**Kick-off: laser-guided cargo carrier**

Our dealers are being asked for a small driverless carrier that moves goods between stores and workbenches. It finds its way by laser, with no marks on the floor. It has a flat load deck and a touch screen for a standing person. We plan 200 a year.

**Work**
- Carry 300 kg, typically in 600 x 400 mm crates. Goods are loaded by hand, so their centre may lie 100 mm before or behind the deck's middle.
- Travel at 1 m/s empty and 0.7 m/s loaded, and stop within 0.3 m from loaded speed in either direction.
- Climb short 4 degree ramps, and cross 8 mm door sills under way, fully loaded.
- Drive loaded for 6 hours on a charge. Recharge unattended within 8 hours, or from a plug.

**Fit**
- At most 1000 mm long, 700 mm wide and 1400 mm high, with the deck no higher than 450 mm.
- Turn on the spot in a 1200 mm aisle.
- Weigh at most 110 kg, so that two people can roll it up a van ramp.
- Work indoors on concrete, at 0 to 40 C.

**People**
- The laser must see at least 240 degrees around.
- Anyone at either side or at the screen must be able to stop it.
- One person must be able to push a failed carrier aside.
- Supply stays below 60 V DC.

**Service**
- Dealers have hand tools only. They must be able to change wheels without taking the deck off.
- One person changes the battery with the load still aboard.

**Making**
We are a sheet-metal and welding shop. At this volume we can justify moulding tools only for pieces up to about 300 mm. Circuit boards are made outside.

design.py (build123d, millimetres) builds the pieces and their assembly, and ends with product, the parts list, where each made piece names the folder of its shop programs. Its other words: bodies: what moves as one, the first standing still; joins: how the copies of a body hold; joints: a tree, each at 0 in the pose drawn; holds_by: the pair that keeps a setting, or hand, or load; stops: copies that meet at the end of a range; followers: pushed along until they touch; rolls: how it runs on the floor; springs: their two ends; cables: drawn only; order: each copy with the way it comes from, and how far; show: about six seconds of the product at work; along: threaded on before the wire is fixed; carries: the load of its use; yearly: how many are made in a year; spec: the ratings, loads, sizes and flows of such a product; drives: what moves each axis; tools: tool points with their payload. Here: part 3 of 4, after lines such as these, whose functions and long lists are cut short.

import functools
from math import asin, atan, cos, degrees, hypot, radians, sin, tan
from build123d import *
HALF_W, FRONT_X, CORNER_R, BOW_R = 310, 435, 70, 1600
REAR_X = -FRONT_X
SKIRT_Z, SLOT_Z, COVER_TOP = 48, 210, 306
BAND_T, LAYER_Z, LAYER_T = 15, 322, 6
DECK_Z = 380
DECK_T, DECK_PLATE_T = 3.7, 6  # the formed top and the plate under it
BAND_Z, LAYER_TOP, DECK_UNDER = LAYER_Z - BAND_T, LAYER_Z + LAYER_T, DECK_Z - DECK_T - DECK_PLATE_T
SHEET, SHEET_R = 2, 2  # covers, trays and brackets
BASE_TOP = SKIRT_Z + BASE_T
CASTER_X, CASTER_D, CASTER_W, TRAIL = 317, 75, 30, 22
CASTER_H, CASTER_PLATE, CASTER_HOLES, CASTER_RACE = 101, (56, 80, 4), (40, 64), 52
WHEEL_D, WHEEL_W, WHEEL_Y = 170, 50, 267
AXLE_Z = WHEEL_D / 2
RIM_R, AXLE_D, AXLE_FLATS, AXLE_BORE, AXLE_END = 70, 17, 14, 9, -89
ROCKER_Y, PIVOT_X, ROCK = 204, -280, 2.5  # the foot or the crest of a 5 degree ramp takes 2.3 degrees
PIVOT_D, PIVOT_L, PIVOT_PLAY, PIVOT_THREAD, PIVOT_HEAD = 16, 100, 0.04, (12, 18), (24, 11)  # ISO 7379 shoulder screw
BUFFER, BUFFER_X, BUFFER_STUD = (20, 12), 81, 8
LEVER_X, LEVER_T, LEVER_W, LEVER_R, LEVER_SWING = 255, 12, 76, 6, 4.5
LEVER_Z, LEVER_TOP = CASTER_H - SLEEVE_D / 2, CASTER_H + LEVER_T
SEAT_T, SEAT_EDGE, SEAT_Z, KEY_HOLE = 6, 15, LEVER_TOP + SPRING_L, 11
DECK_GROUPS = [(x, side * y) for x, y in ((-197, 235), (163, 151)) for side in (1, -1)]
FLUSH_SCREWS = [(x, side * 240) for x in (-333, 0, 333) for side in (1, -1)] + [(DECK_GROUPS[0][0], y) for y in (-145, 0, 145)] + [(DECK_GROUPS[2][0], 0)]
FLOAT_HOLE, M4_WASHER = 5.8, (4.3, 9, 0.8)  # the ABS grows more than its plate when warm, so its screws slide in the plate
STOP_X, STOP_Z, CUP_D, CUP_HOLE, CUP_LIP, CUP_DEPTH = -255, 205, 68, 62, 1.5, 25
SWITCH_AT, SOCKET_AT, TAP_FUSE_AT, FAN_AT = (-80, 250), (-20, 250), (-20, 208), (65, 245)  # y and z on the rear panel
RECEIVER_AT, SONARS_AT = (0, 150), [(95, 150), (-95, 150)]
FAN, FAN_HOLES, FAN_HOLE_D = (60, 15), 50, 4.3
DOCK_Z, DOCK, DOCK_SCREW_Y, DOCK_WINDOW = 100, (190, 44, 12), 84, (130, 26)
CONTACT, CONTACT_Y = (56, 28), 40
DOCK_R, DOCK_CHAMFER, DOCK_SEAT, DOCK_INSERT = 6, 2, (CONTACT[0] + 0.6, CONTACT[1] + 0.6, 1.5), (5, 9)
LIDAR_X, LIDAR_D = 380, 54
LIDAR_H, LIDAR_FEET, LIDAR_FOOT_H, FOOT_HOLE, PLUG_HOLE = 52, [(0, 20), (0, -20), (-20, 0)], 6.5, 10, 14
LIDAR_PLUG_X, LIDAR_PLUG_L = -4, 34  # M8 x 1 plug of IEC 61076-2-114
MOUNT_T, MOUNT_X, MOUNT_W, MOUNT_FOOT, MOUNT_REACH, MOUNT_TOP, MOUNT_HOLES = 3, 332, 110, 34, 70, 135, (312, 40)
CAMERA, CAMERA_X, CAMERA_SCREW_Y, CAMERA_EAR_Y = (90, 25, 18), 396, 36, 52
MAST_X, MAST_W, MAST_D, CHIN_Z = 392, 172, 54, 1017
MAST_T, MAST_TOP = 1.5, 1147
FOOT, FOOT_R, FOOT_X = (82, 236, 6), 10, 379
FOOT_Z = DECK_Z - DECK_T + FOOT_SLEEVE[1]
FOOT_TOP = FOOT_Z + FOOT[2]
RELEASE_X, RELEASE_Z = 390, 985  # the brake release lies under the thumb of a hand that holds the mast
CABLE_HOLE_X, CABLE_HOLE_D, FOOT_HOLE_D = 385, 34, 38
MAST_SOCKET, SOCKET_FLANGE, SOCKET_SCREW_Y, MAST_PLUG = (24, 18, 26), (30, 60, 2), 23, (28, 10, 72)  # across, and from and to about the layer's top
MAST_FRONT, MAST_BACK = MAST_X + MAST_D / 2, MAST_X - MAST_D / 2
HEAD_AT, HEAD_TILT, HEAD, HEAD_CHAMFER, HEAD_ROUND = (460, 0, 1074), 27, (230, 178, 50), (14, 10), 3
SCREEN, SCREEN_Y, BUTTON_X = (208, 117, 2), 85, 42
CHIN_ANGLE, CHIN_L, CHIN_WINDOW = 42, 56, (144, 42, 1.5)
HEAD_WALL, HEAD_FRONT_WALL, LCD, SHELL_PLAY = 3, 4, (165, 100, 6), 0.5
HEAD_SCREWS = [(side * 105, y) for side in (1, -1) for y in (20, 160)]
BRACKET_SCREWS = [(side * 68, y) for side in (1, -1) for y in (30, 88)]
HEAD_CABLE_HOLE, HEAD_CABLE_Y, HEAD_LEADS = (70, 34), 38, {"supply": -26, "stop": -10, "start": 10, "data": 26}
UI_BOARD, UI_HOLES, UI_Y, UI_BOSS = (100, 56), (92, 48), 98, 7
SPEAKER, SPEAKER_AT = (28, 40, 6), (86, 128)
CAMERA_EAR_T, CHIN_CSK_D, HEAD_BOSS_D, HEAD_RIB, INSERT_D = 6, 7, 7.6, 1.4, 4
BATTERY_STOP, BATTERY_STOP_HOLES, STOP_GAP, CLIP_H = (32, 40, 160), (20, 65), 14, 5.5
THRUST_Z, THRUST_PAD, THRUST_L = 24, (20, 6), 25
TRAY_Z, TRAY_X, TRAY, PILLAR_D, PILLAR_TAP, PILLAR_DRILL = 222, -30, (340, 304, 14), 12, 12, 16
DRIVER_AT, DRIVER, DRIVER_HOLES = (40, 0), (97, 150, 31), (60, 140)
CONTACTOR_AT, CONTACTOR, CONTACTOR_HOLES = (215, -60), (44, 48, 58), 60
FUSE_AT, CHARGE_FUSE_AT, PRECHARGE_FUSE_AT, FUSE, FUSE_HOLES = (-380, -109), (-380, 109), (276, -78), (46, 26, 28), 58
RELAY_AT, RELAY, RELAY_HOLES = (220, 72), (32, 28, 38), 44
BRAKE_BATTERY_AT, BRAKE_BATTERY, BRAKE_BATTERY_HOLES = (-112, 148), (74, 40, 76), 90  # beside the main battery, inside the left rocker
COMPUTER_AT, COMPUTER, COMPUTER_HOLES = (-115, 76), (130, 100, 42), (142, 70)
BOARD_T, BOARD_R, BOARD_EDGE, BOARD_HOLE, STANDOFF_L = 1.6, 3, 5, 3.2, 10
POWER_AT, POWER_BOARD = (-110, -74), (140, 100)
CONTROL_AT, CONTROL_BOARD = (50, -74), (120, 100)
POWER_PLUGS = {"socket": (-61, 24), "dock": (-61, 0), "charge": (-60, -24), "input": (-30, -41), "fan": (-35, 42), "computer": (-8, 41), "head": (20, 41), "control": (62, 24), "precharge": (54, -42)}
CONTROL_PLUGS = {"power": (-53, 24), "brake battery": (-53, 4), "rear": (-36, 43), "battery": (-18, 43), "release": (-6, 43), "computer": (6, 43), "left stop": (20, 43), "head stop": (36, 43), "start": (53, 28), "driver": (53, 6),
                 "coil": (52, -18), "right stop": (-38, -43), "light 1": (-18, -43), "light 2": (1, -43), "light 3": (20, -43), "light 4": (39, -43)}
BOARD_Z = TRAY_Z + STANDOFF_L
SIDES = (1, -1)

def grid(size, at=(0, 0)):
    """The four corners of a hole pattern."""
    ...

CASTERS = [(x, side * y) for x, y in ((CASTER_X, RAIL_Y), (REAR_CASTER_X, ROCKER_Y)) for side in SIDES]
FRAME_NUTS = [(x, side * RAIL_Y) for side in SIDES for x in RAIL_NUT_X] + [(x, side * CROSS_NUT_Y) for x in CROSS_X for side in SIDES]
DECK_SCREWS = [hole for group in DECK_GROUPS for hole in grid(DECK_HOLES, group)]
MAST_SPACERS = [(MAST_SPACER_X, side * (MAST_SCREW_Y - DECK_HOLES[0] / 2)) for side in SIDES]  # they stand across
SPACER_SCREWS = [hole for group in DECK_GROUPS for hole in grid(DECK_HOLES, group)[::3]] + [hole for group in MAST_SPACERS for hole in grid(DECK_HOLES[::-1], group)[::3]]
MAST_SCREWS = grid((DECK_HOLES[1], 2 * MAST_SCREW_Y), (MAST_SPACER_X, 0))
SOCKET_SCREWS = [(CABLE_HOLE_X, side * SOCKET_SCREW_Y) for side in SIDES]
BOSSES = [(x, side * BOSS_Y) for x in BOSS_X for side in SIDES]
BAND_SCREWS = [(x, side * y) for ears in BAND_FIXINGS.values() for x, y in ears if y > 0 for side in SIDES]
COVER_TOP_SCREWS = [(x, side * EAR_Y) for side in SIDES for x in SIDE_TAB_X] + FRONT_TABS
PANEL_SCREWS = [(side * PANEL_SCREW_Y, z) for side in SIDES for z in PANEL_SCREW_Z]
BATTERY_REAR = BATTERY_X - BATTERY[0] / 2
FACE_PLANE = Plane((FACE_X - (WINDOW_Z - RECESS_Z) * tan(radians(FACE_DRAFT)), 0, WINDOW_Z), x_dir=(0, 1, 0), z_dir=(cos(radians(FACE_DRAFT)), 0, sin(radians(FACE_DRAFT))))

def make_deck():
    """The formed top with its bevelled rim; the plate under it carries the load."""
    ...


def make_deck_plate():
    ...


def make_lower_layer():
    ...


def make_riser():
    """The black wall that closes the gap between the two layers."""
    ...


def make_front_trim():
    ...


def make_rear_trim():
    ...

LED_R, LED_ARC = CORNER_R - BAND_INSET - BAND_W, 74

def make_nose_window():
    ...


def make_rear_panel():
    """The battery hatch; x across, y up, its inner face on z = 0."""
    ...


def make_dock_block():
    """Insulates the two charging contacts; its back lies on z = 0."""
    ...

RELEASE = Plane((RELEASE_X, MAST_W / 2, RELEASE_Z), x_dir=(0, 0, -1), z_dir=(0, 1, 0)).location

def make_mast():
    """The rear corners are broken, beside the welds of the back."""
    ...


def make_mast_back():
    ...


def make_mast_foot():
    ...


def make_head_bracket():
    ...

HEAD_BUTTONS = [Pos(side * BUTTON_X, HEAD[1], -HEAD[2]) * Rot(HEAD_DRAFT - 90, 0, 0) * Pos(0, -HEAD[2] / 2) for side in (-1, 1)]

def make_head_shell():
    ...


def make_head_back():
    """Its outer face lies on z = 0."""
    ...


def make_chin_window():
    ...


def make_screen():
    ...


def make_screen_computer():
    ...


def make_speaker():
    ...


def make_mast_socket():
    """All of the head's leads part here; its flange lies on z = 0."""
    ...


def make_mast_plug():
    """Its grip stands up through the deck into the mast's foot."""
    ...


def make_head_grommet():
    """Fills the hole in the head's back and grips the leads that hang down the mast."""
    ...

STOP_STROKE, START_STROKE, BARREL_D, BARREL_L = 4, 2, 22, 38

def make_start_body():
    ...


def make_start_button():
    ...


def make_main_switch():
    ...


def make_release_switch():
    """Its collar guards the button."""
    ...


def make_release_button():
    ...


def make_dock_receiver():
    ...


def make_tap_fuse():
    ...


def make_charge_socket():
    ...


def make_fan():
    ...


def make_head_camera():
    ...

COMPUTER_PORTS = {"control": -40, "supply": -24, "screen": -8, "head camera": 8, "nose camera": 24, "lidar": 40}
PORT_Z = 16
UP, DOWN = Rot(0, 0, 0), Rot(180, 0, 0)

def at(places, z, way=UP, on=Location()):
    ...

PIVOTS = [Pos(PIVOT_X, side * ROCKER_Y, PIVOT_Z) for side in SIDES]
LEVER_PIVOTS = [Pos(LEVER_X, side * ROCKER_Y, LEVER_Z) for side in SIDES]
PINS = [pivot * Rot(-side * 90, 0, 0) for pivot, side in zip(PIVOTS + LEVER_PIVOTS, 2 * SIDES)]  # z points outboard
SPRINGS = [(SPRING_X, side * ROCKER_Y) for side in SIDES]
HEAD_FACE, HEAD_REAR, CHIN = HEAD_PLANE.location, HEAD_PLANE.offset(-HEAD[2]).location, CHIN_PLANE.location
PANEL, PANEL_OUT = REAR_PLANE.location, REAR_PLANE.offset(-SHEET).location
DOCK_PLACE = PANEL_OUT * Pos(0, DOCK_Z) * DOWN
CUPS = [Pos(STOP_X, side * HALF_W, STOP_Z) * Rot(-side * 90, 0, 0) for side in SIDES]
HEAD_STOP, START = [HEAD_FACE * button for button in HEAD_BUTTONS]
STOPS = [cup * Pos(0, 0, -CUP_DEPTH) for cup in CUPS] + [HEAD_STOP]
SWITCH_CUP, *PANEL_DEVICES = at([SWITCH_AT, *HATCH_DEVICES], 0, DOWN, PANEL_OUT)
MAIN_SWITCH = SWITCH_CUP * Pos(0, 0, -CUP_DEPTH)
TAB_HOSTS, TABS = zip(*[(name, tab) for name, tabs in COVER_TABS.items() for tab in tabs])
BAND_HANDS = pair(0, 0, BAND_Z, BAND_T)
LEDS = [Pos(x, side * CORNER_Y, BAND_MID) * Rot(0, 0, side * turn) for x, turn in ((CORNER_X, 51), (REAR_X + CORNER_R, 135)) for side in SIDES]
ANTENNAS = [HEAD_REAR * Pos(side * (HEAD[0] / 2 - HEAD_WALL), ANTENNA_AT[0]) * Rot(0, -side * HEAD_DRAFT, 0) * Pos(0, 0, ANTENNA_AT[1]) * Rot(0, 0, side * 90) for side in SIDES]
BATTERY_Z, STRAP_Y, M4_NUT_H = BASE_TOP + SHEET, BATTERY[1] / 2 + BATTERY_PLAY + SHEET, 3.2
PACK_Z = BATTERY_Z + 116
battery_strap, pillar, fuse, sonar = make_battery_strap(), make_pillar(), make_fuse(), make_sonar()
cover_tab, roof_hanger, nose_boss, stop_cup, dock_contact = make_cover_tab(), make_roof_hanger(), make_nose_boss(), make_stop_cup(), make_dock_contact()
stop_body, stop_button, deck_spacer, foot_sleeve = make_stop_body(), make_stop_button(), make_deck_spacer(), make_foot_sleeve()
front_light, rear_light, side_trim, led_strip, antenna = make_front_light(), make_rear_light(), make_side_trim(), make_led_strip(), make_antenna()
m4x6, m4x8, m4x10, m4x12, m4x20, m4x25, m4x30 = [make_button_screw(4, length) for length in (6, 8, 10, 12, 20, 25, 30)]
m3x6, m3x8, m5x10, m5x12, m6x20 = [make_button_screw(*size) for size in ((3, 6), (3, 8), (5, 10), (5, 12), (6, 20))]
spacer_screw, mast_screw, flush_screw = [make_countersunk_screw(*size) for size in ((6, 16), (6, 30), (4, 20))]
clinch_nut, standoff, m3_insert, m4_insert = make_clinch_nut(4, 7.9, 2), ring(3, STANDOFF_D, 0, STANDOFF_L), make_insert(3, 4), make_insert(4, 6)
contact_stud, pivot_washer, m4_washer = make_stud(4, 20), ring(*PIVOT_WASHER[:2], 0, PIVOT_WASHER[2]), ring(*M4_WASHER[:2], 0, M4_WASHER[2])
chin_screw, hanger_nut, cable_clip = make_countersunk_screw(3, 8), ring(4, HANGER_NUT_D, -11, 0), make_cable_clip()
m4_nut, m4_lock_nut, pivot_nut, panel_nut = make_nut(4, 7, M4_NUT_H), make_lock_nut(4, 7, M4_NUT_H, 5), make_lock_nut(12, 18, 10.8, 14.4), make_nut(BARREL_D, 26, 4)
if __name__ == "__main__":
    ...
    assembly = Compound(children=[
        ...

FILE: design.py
        FACE_PLANE.location * make_nose_window(),  # Nose window-1
        *[place * nose_boss for place in at(BOSSES, BASE_TOP)],  # Nose boss
        *[place * m4_insert for place in at(BOSSES, BASE_TOP, DOWN)],  # Boss insert
        *[place * m4x10 for place in at(BOSSES, SKIRT_Z, DOWN)],  # Nose screw
        *[cup * stop_cup for cup in CUPS + [SWITCH_CUP]],  # Stop cup
        *[stop * stop_body for stop in STOPS],  # Stop body
        *[stop * stop_button for stop in STOPS],  # Stop button
        START * make_start_body(),  # Start body-1
        START * make_start_button(),  # Start button-1
        RELEASE * make_release_switch(),  # Release switch-1
        RELEASE * make_release_button(),  # Release button-1
        *[device * Pos(0, 0, -wall) * DOWN * panel_nut for devices, wall in ((STOPS + [START, MAIN_SWITCH], HEAD_WALL), (PANEL_DEVICES, SHEET), ([RELEASE], MAST_T)) for device in devices],  # Panel nut
        PANEL * make_rear_panel(),  # Rear panel-1
        *[place * m4x8 for place in at(PANEL_SCREWS, 0, DOWN, PANEL_OUT)],  # Hatch screw
        MAIN_SWITCH * make_main_switch(),  # Main switch-1
        PANEL_DEVICES[0] * make_charge_socket(),  # Charge socket-1
        PANEL_DEVICES[1] * make_tap_fuse(),  # Board fuse-1
        PANEL_DEVICES[2] * make_dock_receiver(),  # Dock receiver-1
        *[place * sonar for place in PANEL_DEVICES[3:]],  # Sonar
        PANEL * Pos(*FAN_AT) * make_fan(),  # Fan-1
        *[place * m4x25 for place in at(grid((FAN_HOLES, FAN_HOLES), FAN_AT), 0, DOWN, PANEL_OUT)],  # Fan screw
        *[place * m4_lock_nut for place in at(grid((FAN_HOLES, FAN_HOLES), FAN_AT), FAN[1], on=PANEL)],  # Fan nut
        DOCK_PLACE * make_dock_block(),  # Dock block-1
        *[DOCK_PLACE * Pos(side * DOCK_SCREW_Y, 0) * DOWN * m4_insert for side in SIDES],  # Dock insert
        *[DOCK_PLACE * Pos(side * DOCK_SCREW_Y, 0, -SHEET) * DOWN * m4x8 for side in SIDES],  # Dock screw
        *[DOCK_PLACE * Pos(side * CONTACT_Y, 0, DOCK[2] - DOCK_SEAT[2]) * dock_contact for side in SIDES],  # Dock contact
        *[DOCK_PLACE * Pos(side * CONTACT_Y, 0, DOCK[2] - DOCK_SEAT[2] + SHEET) * DOWN * contact_stud for side in SIDES],  # Contact stud
        *[DOCK_PLACE * Pos(side * CONTACT_Y, 0, -k * M4_NUT_H) * DOWN * m4_nut for k in (0, 1) for side in SIDES],  # Contact nut
        *[hand * side_trim for hand in BAND_HANDS],  # Side trim
        *[hand * front_light for hand in BAND_HANDS],  # Front light
        *[hand * rear_light for hand in BAND_HANDS],  # Rear light
        BAND_HANDS[0] * make_front_trim(),  # Front trim-1
        BAND_HANDS[0] * make_rear_trim(),  # Rear trim-1
        *[place * led_strip for place in LEDS],  # LED strip
        *[place * m4x20 for place in at(BAND_SCREWS, BAND_Z, DOWN)],  # Band screw
        Location((0, 0, LAYER_Z)) * make_lower_layer(),  # Lower layer-1
        Location((0, 0, LAYER_TOP)) * make_riser(),  # Riser-1
        *[place * deck_spacer for place in at(DECK_GROUPS, LAYER_TOP) + at(MAST_SPACERS, LAYER_TOP, Rot(0, 0, 90))],  # Deck spacer
        *[place * spacer_screw for place in at(SPACER_SCREWS, LAYER_Z + 0.08, DOWN)],  # Spacer screw
        *[place * m6x20 for place in at(FRAME_NUTS, LAYER_TOP)],  # Layer screw
        *[place * m4x30 for place in at(COVER_TOP_SCREWS, LAYER_TOP)],  # Cover top screw
        Location((CABLE_HOLE_X, 0, LAYER_TOP)) * make_mast_socket(),  # Mast socket-1
        *[place * m4x8 for place in at(SOCKET_SCREWS, LAYER_TOP + SOCKET_FLANGE[2])],  # Socket screw
        Location((CABLE_HOLE_X, 0, LAYER_TOP)) * make_mast_plug(),  # Mast plug-1
        Location((0, 0, DECK_UNDER)) * make_deck_plate(),  # Deck plate-1
        Location((0, 0, DECK_Z)) * make_deck(),  # Deck-1
        *[place * flush_screw for place in at(FLUSH_SCREWS, DECK_Z - 0.07)],  # Flush screw
        *[place * m4_washer for place in at(FLUSH_SCREWS, DECK_UNDER, DOWN)],  # Deck washer
        *[place * m4_lock_nut for place in at(FLUSH_SCREWS, DECK_UNDER - M4_WASHER[2], DOWN)],  # Deck nut
        *[place * m6x20 for place in at(DECK_SCREWS, DECK_Z - DECK_T)],  # Deck screw
        *[place * foot_sleeve for place in at(MAST_SCREWS, DECK_Z - DECK_T)],  # Foot sleeve
        Location((FOOT_X, 0, FOOT_Z)) * make_mast_foot(),  # Mast foot-1
        Location((MAST_X, 0, FOOT_TOP)) * make_mast(),  # Mast-1
        Plane.YZ.location * Pos(0, FOOT_TOP, MAST_BACK) * make_mast_back(),  # Mast back-1
        HEAD_REAR * make_head_bracket(),  # Head bracket-1
        *[place * mast_screw for place in at(MAST_SCREWS, FOOT_TOP - 0.08)],  # Mast screw
        HEAD_REAR * make_head_back(),  # Head back-1
        HEAD_REAR * Pos(0, HEAD_CABLE_Y) * make_head_grommet(),  # Head grommet-1
        *[place * m4x8 for place in at(BRACKET_SCREWS, HEAD_WALL, on=HEAD_REAR)],  # Bracket screw
        *[place * standoff for place in at(grid(UI_HOLES, (0, UI_Y)), 0, on=HEAD_REAR)],  # Back standoff
        HEAD_REAR * Pos(0, UI_Y, HEAD_WALL + UI_BOSS) * make_screen_computer(),  # Screen computer-1
        *[place * m3x6 for place in at(grid(UI_HOLES, (0, UI_Y)), HEAD_WALL + UI_BOSS + BOARD_T, on=HEAD_REAR)],  # Screen computer screw
        HEAD_REAR * Pos(*SPEAKER_AT, HEAD_WALL) * make_speaker(),  # Speaker-1
        HEAD_FACE * make_head_shell(),  # Head shell-1
        *[place * antenna for place in ANTENNAS],  # Antenna
        *[place * m3_insert for place in at(HEAD_SCREWS, HEAD_WALL, DOWN, HEAD_REAR)],  # Shell insert
        *[place * m3x6 for place in at(HEAD_SCREWS, 0, DOWN, HEAD_REAR)],  # Head screw
        HEAD_FACE * Pos(0, SCREEN_Y, -SCREEN[2]) * make_screen(),  # Screen-1

        CHIN * Pos(0, 0, -CHIN_WINDOW[2]) * make_chin_window(),  # Chin window-1
        CHIN * Pos(0, 0, -HEAD_FRONT_WALL) * make_head_camera(),  # Head camera-1
        *[CHIN * Pos(side * CAMERA_EAR_Y, 0, -CHIN_WINDOW[2] - 0.14) * chin_screw for side in SIDES],  # Head camera screw
    ])


# ---------------------------------------------------------------- product

def copies(name, *numbers):
    """Name-1 to Name-n for one number, or from the first number to the second."""
    first, last = numbers if len(numbers) == 2 else (1, numbers[0])
    return [f"{name}-{k}" for k in range(first, last + 1)]


def made(material, finish, *names):
    return {name: {"folder": name.lower().replace(" ", "_"), "material": material, "finish": finish} for name in names}


def standard(size, *names, finish="zinc steel"):
    return {name: {"bought": size, "finish": finish} for name in names}


def unit(name, finish, material, grams, threads=()):
    return {"bought": name, "finish": finish, "material": material, "grams": grams, "threads": list(threads)}


def thread(d, pitch, start, end, male=False):
    return {"male": male, "d": d, "pitch": pitch, "from": list(start), "to": list(end)}


def put(names, way=(0, 0, 1), travel=40):
    return {"put": [names] if isinstance(names, str) else names, "from": list(way), "travel": travel}


def steer(names, *moves):
    return {"put": [names] if isinstance(names, str) else names, "path": [list(move) for move in moves]}


def group(name, *steps):
    return {"group": name, "steps": list(steps)}


def point(place, x=0, y=0, z=0):
    return tuple((place * Pos(x, y, z)).position)


def along(place, x=0, y=0, z=1):
    return tuple(Vector(point(place, x, y, z)) - place.position)


def cable(d, finish, *corners):
    """A fixed cable through these corners, each rounded to 3.5 diameters."""
    corners, stations = [Vector(c) for c in corners], []
    ways = [(b - a).normalized() for a, b in zip(corners, corners[1:])]
    for corner, before, after in zip(corners[1:], ways, ways[1:]):
        reach = 3.5 * d * tan(radians(before.get_angle(after)) / 2)
        stations += [(corner - before * reach, before), (corner + after * reach, after)]
    stations = [(corners[0], ways[0]), *stations, (corners[-1], ways[-1])]
    return {"d": d, "finish": finish, "through": [["frame", list(p), list(w)] for p, w in stations]}


def plug(board_at, plugs, name, rise, aside=0):
    """A board's plug, and the corner above it."""
    x, y = board_at[0] + plugs[name][0] + aside, board_at[1] + plugs[name][1]
    return [(x, y, BOARD_Z + BOARD_T), (x, y, rise)]


power, control = functools.partial(plug, POWER_AT, POWER_PLUGS), functools.partial(plug, CONTROL_AT, CONTROL_PLUGS)


def port(name, reach):
    """A port of the computer, and the corner in front of it."""
    y, z = COMPUTER_AT[1] + COMPUTER_PORTS[name], TRAY_Z + SHEET + PORT_Z
    return [(COMPUTER_AT[0] + COMPUTER[0] / 2 - 1, y, z), (reach, y, z)]


def to_mast_socket(y):
    """Forward under the cross members, and up into the socket."""
    return [(CABLE_HOLE_X, y, MAST_LANE_Z), (CABLE_HOLE_X, y, LAYER_TOP - MAST_SOCKET[1])]


def release_lane(y):
    """The brake release's leads run over the other five, into the back of the socket."""
    return [(RELEASE_LEAD_X, y, RELEASE_LANE_Z), (RELEASE_LEAD_X, y, LAYER_TOP - MAST_SOCKET[1])]


def up_the_mast(y):
    return [(CABLE_HOLE_X, y, LAYER_TOP + MAST_PLUG[2]), (CABLE_HOLE_X, y, CHIN_Z - 100)]


def in_head(x, y, z):
    return point(HEAD_REAR, x, y, z)


def into_head(y, lead, deep):
    """Up the mast, and through the hole in the head's back."""
    return [*up_the_mast(y), in_head(HEAD_LEADS[lead], HEAD_CABLE_Y, -16), in_head(HEAD_LEADS[lead], HEAD_CABLE_Y, deep)]


def to_head_button(side):
    return [in_head(side * BUTTON_X, 95, 27), point(HEAD_FACE * HEAD_BUTTONS[side > 0], 0, -2, -BARREL_L)]


def to_side_stop(side, z):
    return [(STOP_X, side * 178, z), (STOP_X, side * 178, STOP_Z), (STOP_X, side * (HALF_W - CUP_DEPTH - BARREL_L), STOP_Z)]


def from_light(k, z):
    """Inward from the middle of an LED strip, and down under the top rails."""
    x, y, _ = inward = point(LEDS[k], LED_R - 22)
    return [point(LEDS[k], LED_R - 2), inward, (x, y, z)]


def from_hatch(device, reach, aside=0, rise=0):
    """A terminal of a device in the hatch, and the corner in front of it."""
    y, z = device[0] + aside, device[1] + rise
    return [(TERMINAL_X, y, z), (reach, y, z)]


def to_control(name, y):
    """Along the tray between the computer and the boards, to a plug of the control board."""
    plug_at, corner = control(name, TRAY_LANE_Z)
    return [(-290, y, TRAY_LANE_Z), (corner[0], y, TRAY_LANE_Z), corner, plug_at]


def motor_lead(hand, side):
    """Out of the hollow axle, with a free loop for the rocker's swing."""
    return {"d": 7, "finish": BLACK_WIRE, "through": [[f"{hand} rocker", [0, side * (WHEEL_Y + AXLE_END), AXLE_Z], [0, -side, 0]], [f"{hand} rocker", [0, side * 164, AXLE_Z], [0, -side, 0]],
                                                      ["frame", [24, side * 84, 134], [0.35, -side, 0]], ["frame", [DRIVER_AT[0] - 5, side * 52, 104], [0, 0, -1]], ["frame", [DRIVER_AT[0] - 5, side * 52, DRIVER_TOP], [0, 0, -1]]]}


STEEL, ALUMINIUM, BLOCK_ALLOY = "mild steel S235", "aluminium 5052-H32", "aluminium 6061-T6"
WHITE, BLACK, GREY = "#f6f6f6 paint", "#2e2e30 paint", "dark grey paint"
RED_WIRE, BLACK_WIRE, GREY_WIRE, BLUE_WIRE, YELLOW_WIRE = "red plastic", "black rubber", "grey plastic", "blue plastic", "yellow plastic"
HUB = "hub servo motor 170 mm 36 V 350 W, 12 N m rated and 30 peak, with spring-applied brake 25 N m, Hall sensors and 1024-line encoder"
CASTER = "swivel castor 75 mm, 22 mm trail, crowned polyurethane tread, 150 kg"
STOP = "emergency stop switch 22 mm, latching, 3 NC, 24 V 3 A"
START_SWITCH = "push button switch 22 mm, momentary, lit, 24 V 1 A"
RELEASE_SWITCH = "guarded push button switch 22 mm, momentary with spring return, 1 NC and 1 NO, 24 V 1 A"
BARREL_THREAD = [thread(BARREL_D, 1, (0, 0, 0), (0, 0, -18), True)]
HAND_NAMES, CASTER_NAMES, STOP_NAMES = ("left", "right"), ("front left", "front right", "rear left", "rear right"), ("left stop", "right stop", "head stop")
BELOW, AHEAD, BEHIND = (0, 0, -1), (1, 0, 0), (-1, 0, 0)
LANE_Y, TRAY_LANE_Z, MAST_LANE_Z, MAST_LANE_X = STRAP_Y + CLIP_H, 248, 262, 190  # the lanes beside the battery, along the tray and to the mast
DRIVER_TOP, DRIVER_PLUG_X, STUD_TOP, FUSE_TOP = BASE_TOP + DRIVER[2], DRIVER_AT[0] + 35, BASE_TOP + CONTACTOR[2], BASE_TOP + FUSE[2]
PACK_X, PORTS_Z, TERMINAL_X = BATTERY_REAR - 12, PACK_Z + 20, REAR_X - SHEET + BARREL_L
SWITCH_X = TERMINAL_X + CUP_DEPTH
FUSE_IN, FUSE_OUT, CHARGE_IN, CHARGE_OUT, PRECHARGE_OUT, PRECHARGE_IN = [(x + side * 12, y) for x, y in (FUSE_AT, CHARGE_FUSE_AT, PRECHARGE_FUSE_AT) for side in SIDES]
RELAY_OUT, RELAY_COIL, RELAY_IN = [(RELAY_AT[0] + x, RELAY_AT[1] + y) for x, y in ((-8, -4), (8, 0), (-4, 4))]
RELAY_TOP, RELEASE_LEAD_X, RELEASE_LANE_Z = BASE_TOP + RELAY[2], CABLE_HOLE_X - 6, MAST_LANE_Z + 6
CELLS_X, CELLS_TOP = BRAKE_BATTERY_AT[0] + 22, BASE_TOP + BRAKE_BATTERY[2]
LINE_STUD, LOAD_STUD = [(CONTACTOR_AT[0], CONTACTOR_AT[1] - side * 12) for side in SIDES]
FACING, BACKWARD, CHIN_IN = along(HEAD_FACE), along(HEAD_FACE, z=-1), along(CHIN, z=-1)


def hub_fixed(k):
    return [f"Hub {part}-{k}" for part in ("axle", "stator", "brake", "encoder")] + copies("Hub inner ring", 2 * k - 1, 2 * k)


def hub_turning(k):
    return [f"Hub {part}-{k}" for part in ("rotor", "shell", "cover", "seal", "tyre")] + copies("Hub outer ring", 2 * k - 1, 2 * k)


def bush_steps(pin, side):
    return [put(f"Pivot bush-{2 * pin - 1}", (0, side, 0)), put(f"Pivot bush-{2 * pin}", (0, -side, 0))]


def pin_steps(pin, side):
    return [put(f"Pivot screw-{pin}", (0, side, 0), 130), put(f"Pivot washer-{pin}", (0, -side, 0), 30), put(f"Pivot nut-{pin}", (0, -side, 0), 30)]


def suspension_steps(k, side):
    """Rocker and lever are welded, reamed and bushed on the bench, slid through their clevises from behind and from the front, and pinned from outside.
    The spring is squeezed and snapped over its two pilots."""
    rocker, lever, out = f"{HAND_NAMES[k - 1]} rocker", f"{HAND_NAMES[k - 1]} lever", (0, side, 0)
    return [group(rocker, put(f"Rocker beam-{k}"), put(f"Pivot sleeve-{k}", out, 80), put([f"Axle block-{k}", f"Caster pad-{k}"], BELOW), *bush_steps(k, side)),
            group(lever, put(f"Caster lever-{k}"), put(f"Pivot sleeve-{k + 2}", BELOW), *bush_steps(k + 2, side), put(f"Buffer-{k + 4}", BELOW), put(f"Spring pilot-{k}")),
            put([*copies("Buffer", 2 * k - 1, 2 * k), f"Spring pilot-{k + 2}"], BELOW, 30), put(f"@{rocker}", BEHIND, 520), *pin_steps(k, side),
            put(f"@{lever}", AHEAD, 420), *pin_steps(k + 2, side), put(f"Preload spring-{k}", out, 120)]


def wheel_steps(k, side):
    """The hub motor goes in from below; its lead is plugged into the driver from the side."""
    return [steer(hub_fixed(k) + hub_turning(k), (0, 0, -16), (0, side * 5, 0), (0, 0, -130)), put(f"Axle cap-{k}", BELOW), put(copies("Clamp screw", 4 * k - 3, 4 * k), BELOW)]


def cover_steps(cover, way, travel, *nuts):
    """Each cover has its tabs welded in on the bench, and goes on and comes off by itself."""
    tabs = [step for k, (host, tab) in enumerate(zip(TAB_HOSTS, TABS), 1) if host == cover
            for step in (group(f"tab {k}", put(f"Cover tab-{k}"), put(f"Tab nut-{k}", along(tab))), put(f"@tab {k}", along(tab, z=-1)))]
    name = cover[:-2].lower()
    return [group(name, put(cover), *nuts, *tabs), put(f"@{name}", way, travel)]


def stop_steps(k, side):
    name = STOP_NAMES[k - 1]
    return [group(name, put(f"Stop cup-{k}"), put([f"Stop body-{k}", f"Stop button-{k}"], (0, side, 0), 70), put(f"Panel nut-{k}", (0, -side, 0), 45)), put(f"@{name}", (0, side, 0), 80)]


def head_button_steps(parts, nut):
    return [put(parts, along(HEAD_STOP), 45), steer(nut, along(HEAD_STOP, z=-38), along(HEAD_FACE, z=-50))]


product = {
    "name": "Laser-navigation cargo AGV, 300 kg",
    "yearly": 200,
    "pieces": {
        **made(STEEL, GREY, "Base plate", "Upright", "Upright pad", "Rear upright", "Front clevis", "Pivot clevis", "Top rail", "Cross member", "Spring seat"),
        **made(STEEL, GREY, "Rocker beam", "Caster lever", "Pivot sleeve", "Caster pad", "Axle block"),
        **made(STEEL, "zinc steel", "Axle cap", "Sensor mount", "Battery strap", "Battery stop", "Foot sleeve"),
        **made("spring steel", "blackened steel", "Preload spring"),
        **made(STEEL, WHITE, "Mast", "Mast back", "Mast foot", "Head bracket"),
        **made(BLOCK_ALLOY, "aluminium", "Deck plate", "Deck spacer", "Pillar"),
        **made("ABS", "#454547 plastic", "Deck"),
        **made(ALUMINIUM, BLACK, "Lower layer", "Riser", "Lidar visor"),
        **made(ALUMINIUM, WHITE, "Cover", "Left cover", "Right cover", "Cover tab", "Slot roof", "Roof hanger", "Rear panel", "Head back"),
        **made(ALUMINIUM, "aluminium", "Battery cradle", "Electronics tray"),
        **made("ABS", "#f6f6f6 plastic", "Lower nose", "Nose boss", "Head shell"),
        **made("acrylic", "#f0f0f2 plastic", "Side trim", "Front trim", "Rear trim"),
        **made("acrylic", "#b4ebf7 plastic", "Front light", "Rear light"),
        **made("acrylic", "#26262a plastic", "Nose window", "Chin window"),
        **made("ABS", "#a8a8aa plastic", "Stop cup"),
        **made("acetal (POM)", "black plastic", "Dock block"),
        **made("copper", "nickel", "Dock contact"),
        **made("FR4", "green plastic", "Power board", "Control board"),
        "Hub axle": unit(HUB, "steel", "steel", 170),
        "Hub stator": unit(HUB, "copper", "steel", 1500),
        "Hub brake": unit(HUB, "blackened steel", "steel", 480),
        "Hub encoder": unit(HUB, "green plastic", "plastic", 20),
        "Hub inner ring": unit(HUB, "steel", "steel", 20),
        "Hub outer ring": unit(HUB, "steel", "steel", 45),
        "Hub rotor": unit(HUB, "steel", "steel", 530),
        "Hub shell": unit(HUB, "black paint", "aluminium", 480),
        "Hub cover": unit(HUB, "black paint", "aluminium", 220),
        "Hub seal": unit(HUB, "black rubber", "rubber NBR", 3),
        "Hub tyre": unit(HUB, "black rubber", "rubber", 420),
        "Caster plate": unit(CASTER, "zinc steel", "steel", 245),
        "Caster fork": unit(CASTER, "zinc steel", "steel", 175),
        "Caster wheel": unit(CASTER, "black plastic", "polyurethane", 190),
        "Buffer": unit("polyurethane buffer 20 x 12 with stud M6 x 8", "black plastic", "polyurethane", 10, [thread(6, 1, (0, 0, 0), (0, 0, -BUFFER_STUD), True)]),
        "Pivot bush": unit("flanged plain bearing 16 x 18 x 17, steel-backed PTFE, ISO 3547", "bronze", "bronze", 9),
        "Pivot screw": unit("shoulder screw 16 x 100, M12, hardened and ground, ISO 7379", "blackened steel", "steel", 205, [thread(PIVOT_THREAD[0], 1.75, (0, 0, 0), (0, 0, -PIVOT_THREAD[1]), True)]),
        "Thrust screw": unit("thrust screw M6 x 25 with rubber-faced swivel pad 20", "zinc steel", "steel", 12, [thread(6, 1, (0, 0, THRUST_PAD[1]), (0, 0, THRUST_PAD[1] + THRUST_L), True)]),
        "Mast socket": unit("keyed round panel socket, 24 poles with USB and Ethernet pairs, 30 V 3 A", "black plastic", "plastic", 35),
        "Mast plug": unit("keyed round push-pull plug, 24 poles with USB and Ethernet pairs, 30 V 3 A", "black plastic", "plastic", 45),
        "Lidar plug": unit("keyed Ethernet plug M8 x 1, 4 poles, PoE", "black plastic", "plastic", 8, [thread(8, 1, (0, 0, 0), (0, 0, -7), True)]),
        "Head grommet": unit("split rubber cable entry with strain relief, four leads of 4", "black rubber", "rubber EPDM", 14),
        "Cable clip": unit("self-adhesive cable clip for 5 mm", "black plastic", "PA6", 1),
        "Battery": unit("LiFePO4 battery pack 38.4 V 25 Ah with handle, BMS protection, thermistor and charge counter on CAN", "#1f6fd0 plastic", "plastic", 9500),
        "Servo driver": unit("two-channel servo driver 24-48 V, 15 A rated, 30 A peak, CAN, with brake outputs", "black paint", "aluminium", 430),
        "Contactor": unit("DC contactor 48 V 50 A with NC mirror contact, coil 12 V 3 W", "black plastic", "plastic", 190),
        "Fuse holder": unit("MIDI fuse holder with fuse 58 V 40 A", "black plastic", "plastic", 50),
        "Charge fuse": unit("fuse holder with fuse 58 V 7.5 A", "black plastic", "plastic", 50),
        "Precharge fuse": unit("fuse holder with time-lag fuse 58 V 2 A", "black plastic", "plastic", 50),
        "Brake relay": unit("relay with flange and plug, 2 changeover, 48 V DC 2 A, coil 12 V 0.5 W with diode", "black plastic", "plastic", 40),
        "Brake battery": unit("lithium primary battery 39 V 1.5 Ah, 13 cells CR123A in a flanged case, with 12 V tap and 1 A fuse", "black plastic", "plastic", 280),
        "Release switch": unit(RELEASE_SWITCH, "#ececec plastic", "plastic", 22, BARREL_THREAD),
        "Release button": unit(RELEASE_SWITCH, "yellow plastic", "plastic", 3),
        "Sonar": unit("ultrasonic range sensor 22 mm, 0.03 to 2 m, 60 deg, 12 V 0.2 W", "black plastic", "plastic", 20, BARREL_THREAD),
        "Dock receiver": unit("two-channel infrared docking receiver 22 mm, 12 V 0.1 W", "#26262a plastic", "plastic", 18, BARREL_THREAD),
        "Main switch": unit("battery isolator switch 48 V 50 A, 22 mm", "red plastic", "plastic", 60, BARREL_THREAD),
        "Board fuse": unit("panel fuse holder 22 mm with fuse 60 V 5 A", "black plastic", "plastic", 25, BARREL_THREAD),
        "Charge socket": unit("charging socket 2-pin keyed 60 V 10 A, 22 mm", "chrome", "zinc", 35, BARREL_THREAD),
        "Fan": unit("fan 60 x 15, 12 V 1.5 W", "black plastic", "plastic", 35),
        "Computer": unit("navigation computer 12 V 18 W with fan, Ethernet, CAN and PoE", "#30343a paint", "aluminium", 620),
        "Lidar": unit("2D lidar 905 nm, 25 m, 270 deg, 12 V 2 W", "black plastic", "plastic", 150, [thread(3, 0.5, (x, y, 0), (x, y, 8)) for x, y in LIDAR_FEET] + [thread(8, 1, (LIDAR_PLUG_X, 0, 0), (LIDAR_PLUG_X, 0, 9))]),
        "Nose camera": unit("USB depth camera, top mount, 5 V 2 W", "#30343a paint", "aluminium", 70, [thread(3, 0.5, (side * CAMERA_SCREW_Y, CAMERA[1] / 2, -CAMERA[2] / 2), (side * CAMERA_SCREW_Y, CAMERA[1] / 2 - 7, -CAMERA[2] / 2)) for side in SIDES]),
        "Head camera": unit("USB depth camera with ears, 5 V 2 W", "#30343a paint", "aluminium", 72, [thread(3, 0.5, (side * CAMERA_EAR_Y, 0, 0), (side * CAMERA_EAR_Y, 0, -CAMERA_EAR_T)) for side in SIDES]),
        "Screen": unit("touch screen 7 inch 1024 x 600 bonded to a cover glass 208 x 117, 5 V 3 W", "#18181a plastic", "glass", 260),
        "Screen computer": unit("Android display computer module with Wi-Fi, 4G and Ethernet, 12 V 7 W", "green plastic", "FR4", 70),
        "Speaker": unit("loudspeaker 28 x 40, 8 ohm 2 W", "black plastic", "plastic", 12),
        "LED strip": unit("RGB LED strip, self-adhesive, 12 V 1 W", "white plastic", "plastic", 2),
        "Antenna": unit("self-adhesive antenna, Wi-Fi and 4G", "black plastic", "plastic", 2),
        "Stop body": unit(STOP, "#ececec plastic", "plastic", 25, BARREL_THREAD),
        "Stop button": unit(STOP, "#e8283c plastic", "plastic", 9),
        "Start body": unit(START_SWITCH, "#ececec plastic", "plastic", 22, BARREL_THREAD),
        "Start button": unit(START_SWITCH, "#3fa040 plastic", "plastic", 3),
        "Panel nut": unit("panel nut M22 x 1", "nickel", "brass", 6, [thread(BARREL_D, 1, (0, 0, 0), (0, 0, 4))]),
        "Rivet nut": unit("blind rivet nut M6, flush", "zinc steel", "steel", 4, [thread(6, 1, (0, 0, -6), (0, 0, -15))]),
        "Hanger nut": unit("blind rivet nut M4, flush", "zinc steel", "steel", 1.3, [thread(4, 0.7, (0, 0, -5), (0, 0, -11))]),
        **standard("ISO4762 M6x14", "Caster screw"),
        **standard("ISO4762 M10x12", "Spring pilot"),
        **standard("ISO4762 M8x25", "Clamp screw"),
        **standard("ISO7380 M6x20", "Deck screw", finish="blackened steel"),
        **standard("ISO10642 M4x20", "Flush screw", finish="#454547 paint"),
        **standard("ISO10642 M6x30", "Mast screw"),
        **standard("ISO10642 M6x16", "Spacer screw"),
        **standard("ISO7380 M6x20", "Layer screw"),
        **standard("ISO7380 M5x12", "Pillar screw"),
        **standard("ISO7380 M5x10", "Tray screw"),
        **standard("ISO7380 M4x30", "Cover top screw", finish="blackened steel"),
        **standard("ISO7380 M4x25", "Fan screw"),
        **standard("ISO7380 M4x20", "Band screw"),
        **standard("ISO7380 M4x12", "Hanger screw"),
        **standard("ISO7380 M4x10", "Cover foot screw", "Nose screw"),
        **standard("ISO7380 M4x8", "Strap screw", "Mount screw", "Computer screw", "Hatch screw", "Dock screw", "Bracket screw", "Socket screw", "Visor screw"),
        **standard("ISO7380 M4x6", "Unit screw", "Battery stop screw"),
        **standard("ISO7380 M3x8", "Nose camera screw", "Lidar screw"),
        **standard("ISO7380 M3x6", "Board screw", "Screen computer screw", "Head screw"),
        **standard("ISO10642 M3x8", "Head camera screw"),
        **standard("CLINCH M4", "Tray nut", "Tab nut", "Hatch nut", "Visor nut"),
        **standard("STANDOFF M3x10", "Standoff", "Back standoff"),
        **standard("CLINCH M6", "Thrust nut"),
        **standard("STUD M4x20", "Contact stud"),
        **standard("ISO7040 M12", "Pivot nut"),
        **standard("ISO7089 M12", "Pivot washer"),
        **standard("ISO7089 M4", "Deck washer"),
        **standard("ISO10511 M4", "Fan nut", "Deck nut"),
        **standard("ISO4032 M6", "Thrust lock nut"),
        **standard("ISO4032 M4", "Contact nut"),
        **standard("INSERT M4x6", "Boss insert", "Dock insert", finish="brass"),
        **standard("INSERT M3x4", "Shell insert", finish="brass"),
    },
    # The screws of the chassis and running gear go in with medium threadlocker, which is not drawn
    # The axle caps' screws are tightened to 8 N m, so that the caps stay flat and keep their gap
    # The deck's lock nuts are run down only until the play is gone and their washers still turn, so that the deck can slide on its plate
    "bodies": {
        "frame": ["Base plate-1"],
        **{f"{hand} rocker": [*[f"{part}-{k}" for part in ("Rocker beam", "Pivot sleeve", "Caster pad", "Axle block", "Axle cap")], *copies("Pivot bush", 2 * k - 1, 2 * k), *copies("Clamp screw", 4 * k - 3, 4 * k),
                              *hub_fixed(k), f"Caster plate-{k + 2}", *copies("Caster screw", 4 * k + 5, 4 * k + 8)] for k, hand in enumerate(HAND_NAMES, 1)},
        **{f"{hand} lever": [f"Caster lever-{k}", f"Pivot sleeve-{k + 2}", *copies("Pivot bush", 2 * k + 3, 2 * k + 4), f"Buffer-{k + 4}", f"Spring pilot-{k}",
                             f"Caster plate-{k}", *copies("Caster screw", 4 * k - 3, 4 * k)] for k, hand in enumerate(HAND_NAMES, 1)},
        **{f"{hand} wheel": hub_turning(k) for k, hand in enumerate(HAND_NAMES, 1)},
        **{f"{name} fork": [f"Caster fork-{k}"] for k, name in enumerate(CASTER_NAMES, 1)},
        **{f"{name} roller": [f"Caster wheel-{k}"] for k, name in enumerate(CASTER_NAMES, 1)},
        **{name: [f"Stop button-{k}"] for k, name in enumerate(STOP_NAMES, 1)},
        "start": ["Start button-1"],
        "release": ["Release button-1"],
    },
    "joins": [
        # MIG fillet welds of the chassis, the rockers and the levers
        *[[f"{part}-{k}", other, "weld"] for k in (1, 2) for part, others in (
            ("Front clevis", ("Base plate-1", f"Upright pad-{k}")), ("Upright", (f"Upright pad-{k}", f"Spring seat-{k}", f"Top rail-{k}")), ("Pivot clevis", ("Base plate-1",)), ("Rear upright", (f"Pivot clevis-{k}", f"Top rail-{k}")),
            ("Rocker beam", (f"Pivot sleeve-{k}", f"Axle block-{k}", f"Caster pad-{k}")), ("Caster lever", (f"Pivot sleeve-{k + 2}",))) for other in others],
        *[[member, rail, "weld"] for member in copies("Cross member", 3) for rail in copies("Top rail", 2)],
        *[[nut, f"Top rail-{k // 4 + 1}" if k < 8 else f"Cross member-{k // 2 - 3}", "crimp"] for k, nut in enumerate(copies("Rivet nut", len(FRAME_NUTS)))],
        *[[f"Hanger nut-{k + 1}", f"Top rail-{k // 2 + 1}", "crimp"] for k in range(4)],
        # TIG welds of the mast, which are dressed flush by hand, and stitch welds of the riser
        ["Mast-1", "Mast foot-1", "weld"], ["Mast back-1", "Mast-1", "weld"], ["Mast back-1", "Mast foot-1", "weld"], ["Head bracket-1", "Mast-1", "weld"],
        ["Riser-1", "Lower layer-1", "weld"],
        # spot welds
        *[[f"Cover tab-{k}", host, "weld"] for k, host in enumerate(TAB_HOSTS, 1)],
        *[[hanger, "Slot roof-1", "weld"] for hanger in copies("Roof hanger", 4)],
        # Bushes, the grommet and the mast's plug are pressed in; clinch nuts, standoffs and studs are clinched, and the knurled inserts are melted in
        *[[f"Pivot bush-{k + 1}", f"Pivot sleeve-{k // 2 + 1}", "press"] for k in range(2 * len(PINS))],
        *[[f"Hatch nut-{k + 1}", ("Left cover-1", "Right cover-1")[k // 3], "press"] for k in range(6)],
        *[[f"Tab nut-{k + 1}", f"Cover tab-{k + 1}", "press"] for k in range(len(TABS))],
        *[[f"{part}-{k + 1}", f"{host}-{k + 1}", "press"] for part, host, n in (("Boss insert", "Nose boss", 4), ("Contact stud", "Dock contact", 2)) for k in range(n)],
        *[[part, host, "press"] for name, n, host in (("Thrust nut", 1, "Battery stop-1"), ("Tray nut", 4, "Electronics tray-1"), ("Standoff", 8, "Electronics tray-1"), ("Mast plug", 1, "Mast socket-1"), ("Visor nut", 2, "Lidar visor-1"),
                                                      ("Dock insert", 2, "Dock block-1"), ("Back standoff", 4, "Head back-1"), ("Head grommet", 1, "Head back-1"), ("Shell insert", 4, "Head shell-1")) for part in copies(name, n)],
        # The bosses are solvent welded and the cups bonded; screen, windows, speaker, antennas, strips and clips hold by adhesive tape
        *[[f"Stop cup-{k}", host, "glue"] for k, host in enumerate(("Left cover-1", "Right cover-1", "Rear panel-1"), 1)],
        *[[f"Cable clip-{k + 1}", f"Battery strap-{k // 2 + 1}", "glue"] for k in range(4)],
        *[[part, host, "glue"] for name, n, host in (("Nose boss", 4, "Lower nose-1"), ("Nose window", 1, "Lower nose-1"), ("Screen", 1, "Head shell-1"), ("Chin window", 1, "Head shell-1"),
                                                     ("Antenna", 2, "Head shell-1"), ("Speaker", 1, "Head back-1")) for part in copies(name, n)],
        *[[f"{part}-{k + first}", f"{host}-{k}", "glue"] for part, first, host in (("LED strip", 0, "Front light"), ("LED strip", 2, "Rear light")) for k in (1, 2)],
    ],
    "joints": [
        # The floor sets each rocker: level at 0, and swung either way over a step or at the foot or the crest of a ramp.
        # The drive wheels carry 45% of the empty weight, and 980 to 1160 N with 300 kg anywhere from 150 before them to 300 behind them: going forward, the tyres take all that the brakes give.
        # A caster that rides high takes load from the other caster on its side and from the one across, and leaves the drive wheels theirs.
        *[{"name": f"{hand} suspension", "type": "hinge", "on": "frame", "moves": f"{hand} rocker", "at": point(pivot), "axis": [0, 1, 0], "range": [-ROCK, ROCK], "holds_by": "load"} for hand, pivot in zip(HAND_NAMES, PIVOTS)],
        *[{"name": f"{hand} equaliser", "type": "hinge", "on": "frame", "moves": f"{hand} lever", "at": point(pivot), "axis": [0, 1, 0], "range": [-LEVER_SWING, LEVER_SWING]} for hand, pivot in zip(HAND_NAMES, LEVER_PIVOTS)],
        *[{"name": f"{hand} drive", "type": "hinge", "on": f"{hand} rocker", "moves": f"{hand} wheel", "at": [0, side * WHEEL_Y, AXLE_Z], "axis": [0, 1, 0]} for hand, side in zip(HAND_NAMES, SIDES)],
        *[{"name": f"{name} swivel", "type": "hinge", "on": on, "moves": f"{name} fork", "at": [x, y, CASTER_H - 12], "axis": [0, 0, 1]}
          for name, on, (x, y) in zip(CASTER_NAMES, ("left lever", "right lever", "left rocker", "right rocker"), CASTERS)],
        *[{"name": f"{name} roll", "type": "hinge", "on": f"{name} fork", "moves": f"{name} roller", "at": [x - TRAIL, y, CASTER_D / 2], "axis": [0, 1, 0]} for name, (x, y) in zip(CASTER_NAMES, CASTERS)],
        # The stop buttons latch until they are turned back, and a spring inside returns the start and release buttons
        *[{"name": name, "type": "slide", "on": "frame", "moves": name, "at": point(stop), "axis": along(stop, z=-1), "range": [0, STOP_STROKE], "holds_by": [f"Stop body-{k}", f"Stop button-{k}"]} for k, (name, stop) in enumerate(zip(STOP_NAMES, STOPS), 1)],
        {"name": "start", "type": "slide", "on": "frame", "moves": "start", "at": point(START), "axis": along(START, z=-1), "range": [0, START_STROKE], "holds_by": ["Start body-1", "Start button-1"]},
        {"name": "release", "type": "slide", "on": "frame", "moves": "release", "at": point(RELEASE), "axis": along(RELEASE, z=-1), "range": [0, START_STROKE], "holds_by": ["Release switch-1", "Release button-1"]},
    ],
    "followers": [{"joint": f"{hand} equaliser", "between": [f"Buffer-{k + 4}", f"Axle block-{k}"], "toward": -1} for k, hand in enumerate(HAND_NAMES, 1)],
    "springs": [{"copy": f"Preload spring-{k}", "from": ["frame", [x, y, SEAT_Z]], "to": [f"{hand} lever", [x, y, LEVER_TOP]]} for k, (hand, (x, y)) in enumerate(zip(HAND_NAMES, SPRINGS), 1)],
    "stops": [
        *[{"joint": f"{hand} suspension", "at": end, "between": [f"Rocker beam-{k}", f"Buffer-{2 * k - (end < 0)}"]} for k, hand in enumerate(HAND_NAMES, 1) for end in (-ROCK, ROCK)],
        *[{"joint": name, "at": end, "between": [f"Stop button-{k}", f"Stop body-{k}"]} for k, name in enumerate(STOP_NAMES, 1) for end in (0, STOP_STROKE)],
        *[{"joint": "start", "at": end, "between": ["Start button-1", "Start body-1"]} for end in (0, START_STROKE)],
        *[{"joint": "release", "at": end, "between": ["Release button-1", "Release switch-1"]} for end in (0, START_STROKE)],
    ],
    "drives": [{"joint": f"{hand} drive", "by": [f"Hub stator-{k}", f"Hub rotor-{k}"], "rated": 12, "peak": 30, "speed": 810, "brake": True} for k, hand in enumerate(HAND_NAMES, 1)],
    "tools": [{"on": "Deck-1", "at": [-40, 0, DECK_Z], "payload_kg": 300}],
    "rolls": {"along": [1, 0, 0], "wheels": [[f"{hand} drive", f"Hub tyre-{k}"] for k, hand in enumerate(HAND_NAMES, 1)] + [[f"{name} roll", f"Caster wheel-{k}"] for k, name in enumerate(CASTER_NAMES, 1)]},
    "carries": [{"on": ["Deck-1"], "newtons": 2940}],
    # 38.4 V, 36 A peak: battery (BMS) > 40 A fuse > main switch > contactor > servo driver, on 6 mm2; the return runs straight back to the battery.
    # 38.4 V, 1.5 A: main switch > 5 A fuse in the hatch > power board (3 A fuse); it passes no contactor, so that the computers stay on after a stop.
    # 38.4 V, 2 A for 0.2 s: power board > 22 ohm and precharge relay > 2 A fuse beside the contactor > 6 mm2 link to its load stud; the controller closes the contactor
    #   once it reads the bus as charged. That fuse guards the thin lead, its plug and its tracks, which the bus feeds backward.
    # 12 V, 3 A (power board U1): navigation computer, which feeds the lidar (PoE) and both cameras (USB).
    # 12 V, 3 A (power board U2): screen computer with screen, speaker and radios, fan, and the control board with the contactor's coil, lights, both sonars and the dock receiver.
    # 3.3 V, 0.1 A (control board): controller, gyroscope and CAN to the computer, the driver and the battery's charge counter.
    # 43.8 V, 5 A: socket or dock contacts > a blocking diode each on the power board > 7.5 A fuse at the battery > its charge port. Pins and contacts are dead
    #   unless a charger feeds them; the controller reads both, and keeps the drives off while the socket is fed.
    # Each hub motor: one lead from its channel of the servo driver, with three 1.5 mm2 phases (12 A rated, 30 A peak), Hall sensors, encoder and brake. Without power the brakes close.
    # 39 V, 0.5 A: brake battery (1 A fuse) > brake relay, which takes both brakes off the driver and opens them for as long as the release button on the mast is held.
    #   The button's NC contact lies behind the three stop buttons and opens their circuit: the drives go off. Its NO contact feeds the brake relay's coil from the brake battery's 12 V tap,
    #   through third contacts of the stop buttons: letting go or any stop button closes the brakes again. The control board only links these leads, and needs no power for it.
    # The three stop buttons lie in series with a self-holding relay on the control board, which feeds the coils of the contactor and the precharge relay; their second contacts
    #   open the driver's enable input. Only the start button sets that relay again, through the contactor's mirror contact, so a welded contactor bars the restart.
    # A lead of several cores is drawn as one. Ties along the rails, ring lugs, and the service loops behind the hatch and the covers and in the mast are not drawn
    "cables": [
        cable(5, RED_WIRE, (PACK_X, -58, PACK_Z), (-374, -58, PACK_Z), (*FUSE_IN, PACK_Z), (*FUSE_IN, FUSE_TOP)),  # battery to fuse
        cable(5, RED_WIRE, (*FUSE_OUT, FUSE_TOP), (*FUSE_OUT, 185), (-335, FUSE_OUT[1] - 15, 215), (-335, FUSE_OUT[1] - 15, SWITCH_AT[1]), (-335, -85, SWITCH_AT[1]), (SWITCH_X, -85, SWITCH_AT[1])),  # fuse to main switch
        cable(5, RED_WIRE, (SWITCH_X, -75, SWITCH_AT[1]), (-315, -75, SWITCH_AT[1]), (-315, -LANE_Y, 222), (-315, -LANE_Y, PACK_Z), (170, -LANE_Y, PACK_Z), (*LINE_STUD, PACK_Z), (*LINE_STUD, STUD_TOP)),  # main switch to contactor
        cable(5, RED_WIRE, (*LOAD_STUD, STUD_TOP), (*LOAD_STUD, 145), (DRIVER_PLUG_X, -6, 145), (DRIVER_PLUG_X, -6, DRIVER_TOP)),  # contactor to driver
        cable(5, BLACK_WIRE, (PACK_X, -42, PACK_Z), (-390, -42, PACK_Z), (-390, LANE_Y, PACK_Z), (DRIVER_PLUG_X, LANE_Y, PACK_Z), (DRIVER_PLUG_X, 6, PACK_Z), (DRIVER_PLUG_X, 6, DRIVER_TOP)),  # return
        cable(5, RED_WIRE, (SWITCH_X, -77, SWITCH_AT[1] - 6), (-352, -77, SWITCH_AT[1] - 6), (-352, -77, TAP_FUSE_AT[1]), (-352, -24, TAP_FUSE_AT[1]), (TERMINAL_X, -24, TAP_FUSE_AT[1])),  # main switch to the board's fuse
        cable(3, RED_WIRE, (TERMINAL_X, -14, TAP_FUSE_AT[1]), (-384, -14, TAP_FUSE_AT[1]), (-384, -14, 264), (-200, -141, 264), (-142, -141, 264), *power("input", 264, -2)[::-1]),  # board's plus
        cable(3, BLACK_WIRE, *power("input", 262, 2), (-138, -137, 262), (152, -137, 262), (152, -137, 200), (DRIVER_PLUG_X - 5, 2, 200), (DRIVER_PLUG_X - 5, 2, DRIVER_TOP)),  # board's minus
        *[motor_lead(hand, side) for hand, side in zip(HAND_NAMES, SIDES)],
        cable(4, GREY_WIRE, *control("driver", 262), (156, -68, 262), (156, -68, 135), (120, -40, 125), (DRIVER_PLUG_X, -40, 125), (DRIVER_PLUG_X, -40, DRIVER_TOP)),  # CAN and enable
        cable(4, GREY_WIRE, *control("coil", 262), (166, -92, 262), (166, -66, 85), (CONTACTOR_AT[0] - CONTACTOR[0] / 2, -66, 85)),  # contactor's coil and mirror contact
        cable(5, RED_WIRE, (LOAD_STUD[0] + 4, LOAD_STUD[1], STUD_TOP), (LOAD_STUD[0] + 4, LOAD_STUD[1], 130), (*PRECHARGE_IN, 130), (*PRECHARGE_IN, FUSE_TOP)),  # load stud to the precharge fuse
        cable(3, RED_WIRE, *power("precharge", 254), (-56, -144, 254), (182, -144, 254), (182, -108, 105), (PRECHARGE_OUT[0], -104, 105), (*PRECHARGE_OUT, 105), (*PRECHARGE_OUT, FUSE_TOP)),  # precharge
        cable(4, GREY_WIRE, *power("control", 266), *control("power", 266)[::-1]),  # control board's supply, the precharge relay's coil and the four sensed voltages
        cable(4, BLACK_WIRE, *power("computer", 282), (-12, 52, 282), *port("supply", -12)[::-1]),  # computer's supply
        cable(4, GREY_WIRE, *control("computer", 270), (56, 12, 270), *port("control", 8)[::-1]),  # CAN to the computer
        cable(4, BLUE_WIRE, *port("lidar", 168), (172, -14, 82), (350, -14, 82), (LIDAR_X + LIDAR_PLUG_X, 0, 82), (LIDAR_X + LIDAR_PLUG_X, 0, MOUNT_TOP - LIDAR_PLUG_L)),  # lidar
        cable(4, BLACK_WIRE, *port("nose camera", 180), (186, 12, 100), (345, 12, 100), (368, 12, 120), (CAMERA_X - CAMERA[2] / 2, 12, 120)),  # nose camera
        cable(4, BLACK_WIRE, *port("head camera", 110), (MAST_LANE_X, 9, MAST_LANE_Z), *to_mast_socket(9)),  # head camera
        cable(4, BLUE_WIRE, *port("screen", 90), (MAST_LANE_X - 20, 4.5, MAST_LANE_Z), *to_mast_socket(4.5)),  # screen computer's data
        cable(4, RED_WIRE, *power("head", 275), (-30, 0, 275), (90, 0, 275), (130, 0, MAST_LANE_Z), *to_mast_socket(0)),  # screen computer's supply
        cable(4, YELLOW_WIRE, *control("head stop", MAST_LANE_Z), (MAST_LANE_X - 40, -4.5, MAST_LANE_Z), *to_mast_socket(-4.5)),  # head stop
        cable(4, GREY_WIRE, *control("start", MAST_LANE_Z), (MAST_LANE_X, -9, MAST_LANE_Z), *to_mast_socket(-9)),  # start button
        cable(4, BLACK_WIRE, *up_the_mast(0), point(CHIN, 0, -58, -16), point(CHIN, 0, -CAMERA[1] / 2, -16)),  # the same five, from the mast's plug to the head
        cable(4, BLUE_WIRE, *into_head(9, "data", 19), in_head(HEAD_LEADS["data"], UI_Y - 27, 19)),
        cable(4, RED_WIRE, *into_head(-9, "supply", 19), in_head(HEAD_LEADS["supply"], UI_Y - 27, 19)),
        cable(4, YELLOW_WIRE, *into_head(-4.5, "stop", 27), *to_head_button(-1)),
        cable(4, GREY_WIRE, *into_head(4.5, "start", 27), *to_head_button(1)),
        cable(4, YELLOW_WIRE, *control("left stop", 286), (70, 178, 286), *to_side_stop(1, 286)),  # left stop
        cable(4, YELLOW_WIRE, *control("right stop", 286), (12, -178, 286), *to_side_stop(-1, 286)),  # right stop
        cable(3, GREY_WIRE, *from_light(0, 274), (146, 256, 274), (146, -100, 274), *control("light 4", 274)[::-1]),  # front left light
        cable(3, GREY_WIRE, *from_light(1, 279), (146, -256, 279), (146, -170, 279), *control("light 3", 279)[::-1]),  # front right light
        cable(3, GREY_WIRE, *from_light(2, 279), (-330, 168, 279), (24, 168, 279), (24, -70, 279), *control("light 1", 279)[::-1]),  # rear left light
        cable(3, GREY_WIRE, *from_light(3, 274), (-330, -168, 274), (51, -168, 274), *control("light 2", 274)[::-1]),  # rear right light
        cable(3, BLACK_WIRE, (REAR_X + FAN[1], *FAN_AT), (-330, *FAN_AT), *power("fan", 276)[::-1]),  # fan
        cable(4, RED_WIRE, (TERMINAL_X, *SOCKET_AT), (-260, *SOCKET_AT), *power("socket", 272)[::-1]),  # charging socket
        *[cable(3, colour, (REAR_X + 5.5, side * CONTACT_Y, DOCK_Z), (-408, side * CONTACT_Y, DOCK_Z), (-408, side * CONTACT_Y, 226), (-290, 4 * side - 52, 226), *power("dock", 274 + 5 * side, 2 * side)[::-1])
          for side, colour in zip(SIDES, (RED_WIRE, BLACK_WIRE))],  # dock contacts
        cable(4, RED_WIRE, *power("charge", 283), (-300, -20, 283), (-375, CHARGE_OUT[1] + 2, 283), (CHARGE_OUT[0], CHARGE_OUT[1] + 2, 230), (CHARGE_OUT[0], CHARGE_OUT[1] + 2, FUSE_TOP)),  # power board to the charge fuse
        cable(4, RED_WIRE, (*CHARGE_IN, FUSE_TOP), (*CHARGE_IN, PORTS_Z), (CHARGE_IN[0], 28, PORTS_Z), (PACK_X, 28, PORTS_Z)),  # charge fuse to the battery's charge port, with the return
        cable(3, GREY_WIRE, (PACK_X, 12, PORTS_Z), (-365, 12, PORTS_Z), (-365, 12, TRAY_LANE_Z), *to_control("battery", -4)),  # battery's charge counter

        cable(3, RED_WIRE, (CELLS_X, 140, CELLS_TOP), (CELLS_X, 140, 157), (-40, LANE_Y, 157), (160, LANE_Y, 157), (*RELAY_IN, 157), (*RELAY_IN, RELAY_TOP)),  # brake battery to its relay, with the return
        cable(3, YELLOW_WIRE, (CELLS_X, 158, CELLS_TOP), (CELLS_X, 158, 290), *control("brake battery", 290)[::-1]),  # its 12 V tap, to the stop buttons' third contacts
        cable(4, GREY_WIRE, (*RELAY_OUT, RELAY_TOP), (*RELAY_OUT, 125), (DRIVER_PLUG_X, 40, 125), (DRIVER_PLUG_X, 40, DRIVER_TOP)),  # brake relay to the brakes, with their return
        cable(3, YELLOW_WIRE, (*RELAY_COIL, RELAY_TOP), (*RELAY_COIL, RELEASE_LANE_Z), (260, 3, RELEASE_LANE_Z), *release_lane(3)),  # brake relay's coil
        cable(3, YELLOW_WIRE, *control("release", RELEASE_LANE_Z), (44, -56, RELEASE_LANE_Z), (130, -56, RELEASE_LANE_Z), (MAST_LANE_X, -3, RELEASE_LANE_Z), *release_lane(-3)),  # release button in the stop circuit
        cable(4, YELLOW_WIRE, (RELEASE_LEAD_X, 0, LAYER_TOP + MAST_PLUG[2]), (RELEASE_LEAD_X, 0, 500), (RELEASE_LEAD_X, 28, 600), (RELEASE_X, 28, RELEASE_Z), point(RELEASE, z=-BARREL_L)),  # both, up the mast
        cable(3, GREY_WIRE, *from_hatch(RECEIVER_AT, -378, 0, 5), (-378, 0, TRAY_LANE_Z), *to_control("rear", -8)),  # dock receiver and sonars
        *[cable(3, BLACK_WIRE, *from_hatch(sonar, -386, 0, -4), *from_hatch(RECEIVER_AT, -386, 4 * side, -4)[::-1]) for sonar, side in zip(SONARS_AT, SIDES)],  # sonars
        cable(1, "#c8822a plastic", in_head(-32, UI_Y + 8, HEAD_WALL + UI_BOSS + BOARD_T + 10), in_head(-32, UI_Y + 8, HEAD[2] - SCREEN[2] - LCD[2])),  # screen's ribbon
        cable(2, BLACK_WIRE, in_head(41, UI_Y + 8, 17), in_head(SPEAKER_AT[0], UI_Y + 16, 17), in_head(SPEAKER_AT[0], UI_Y + 16, HEAD_WALL + SPEAKER[2])),  # speaker
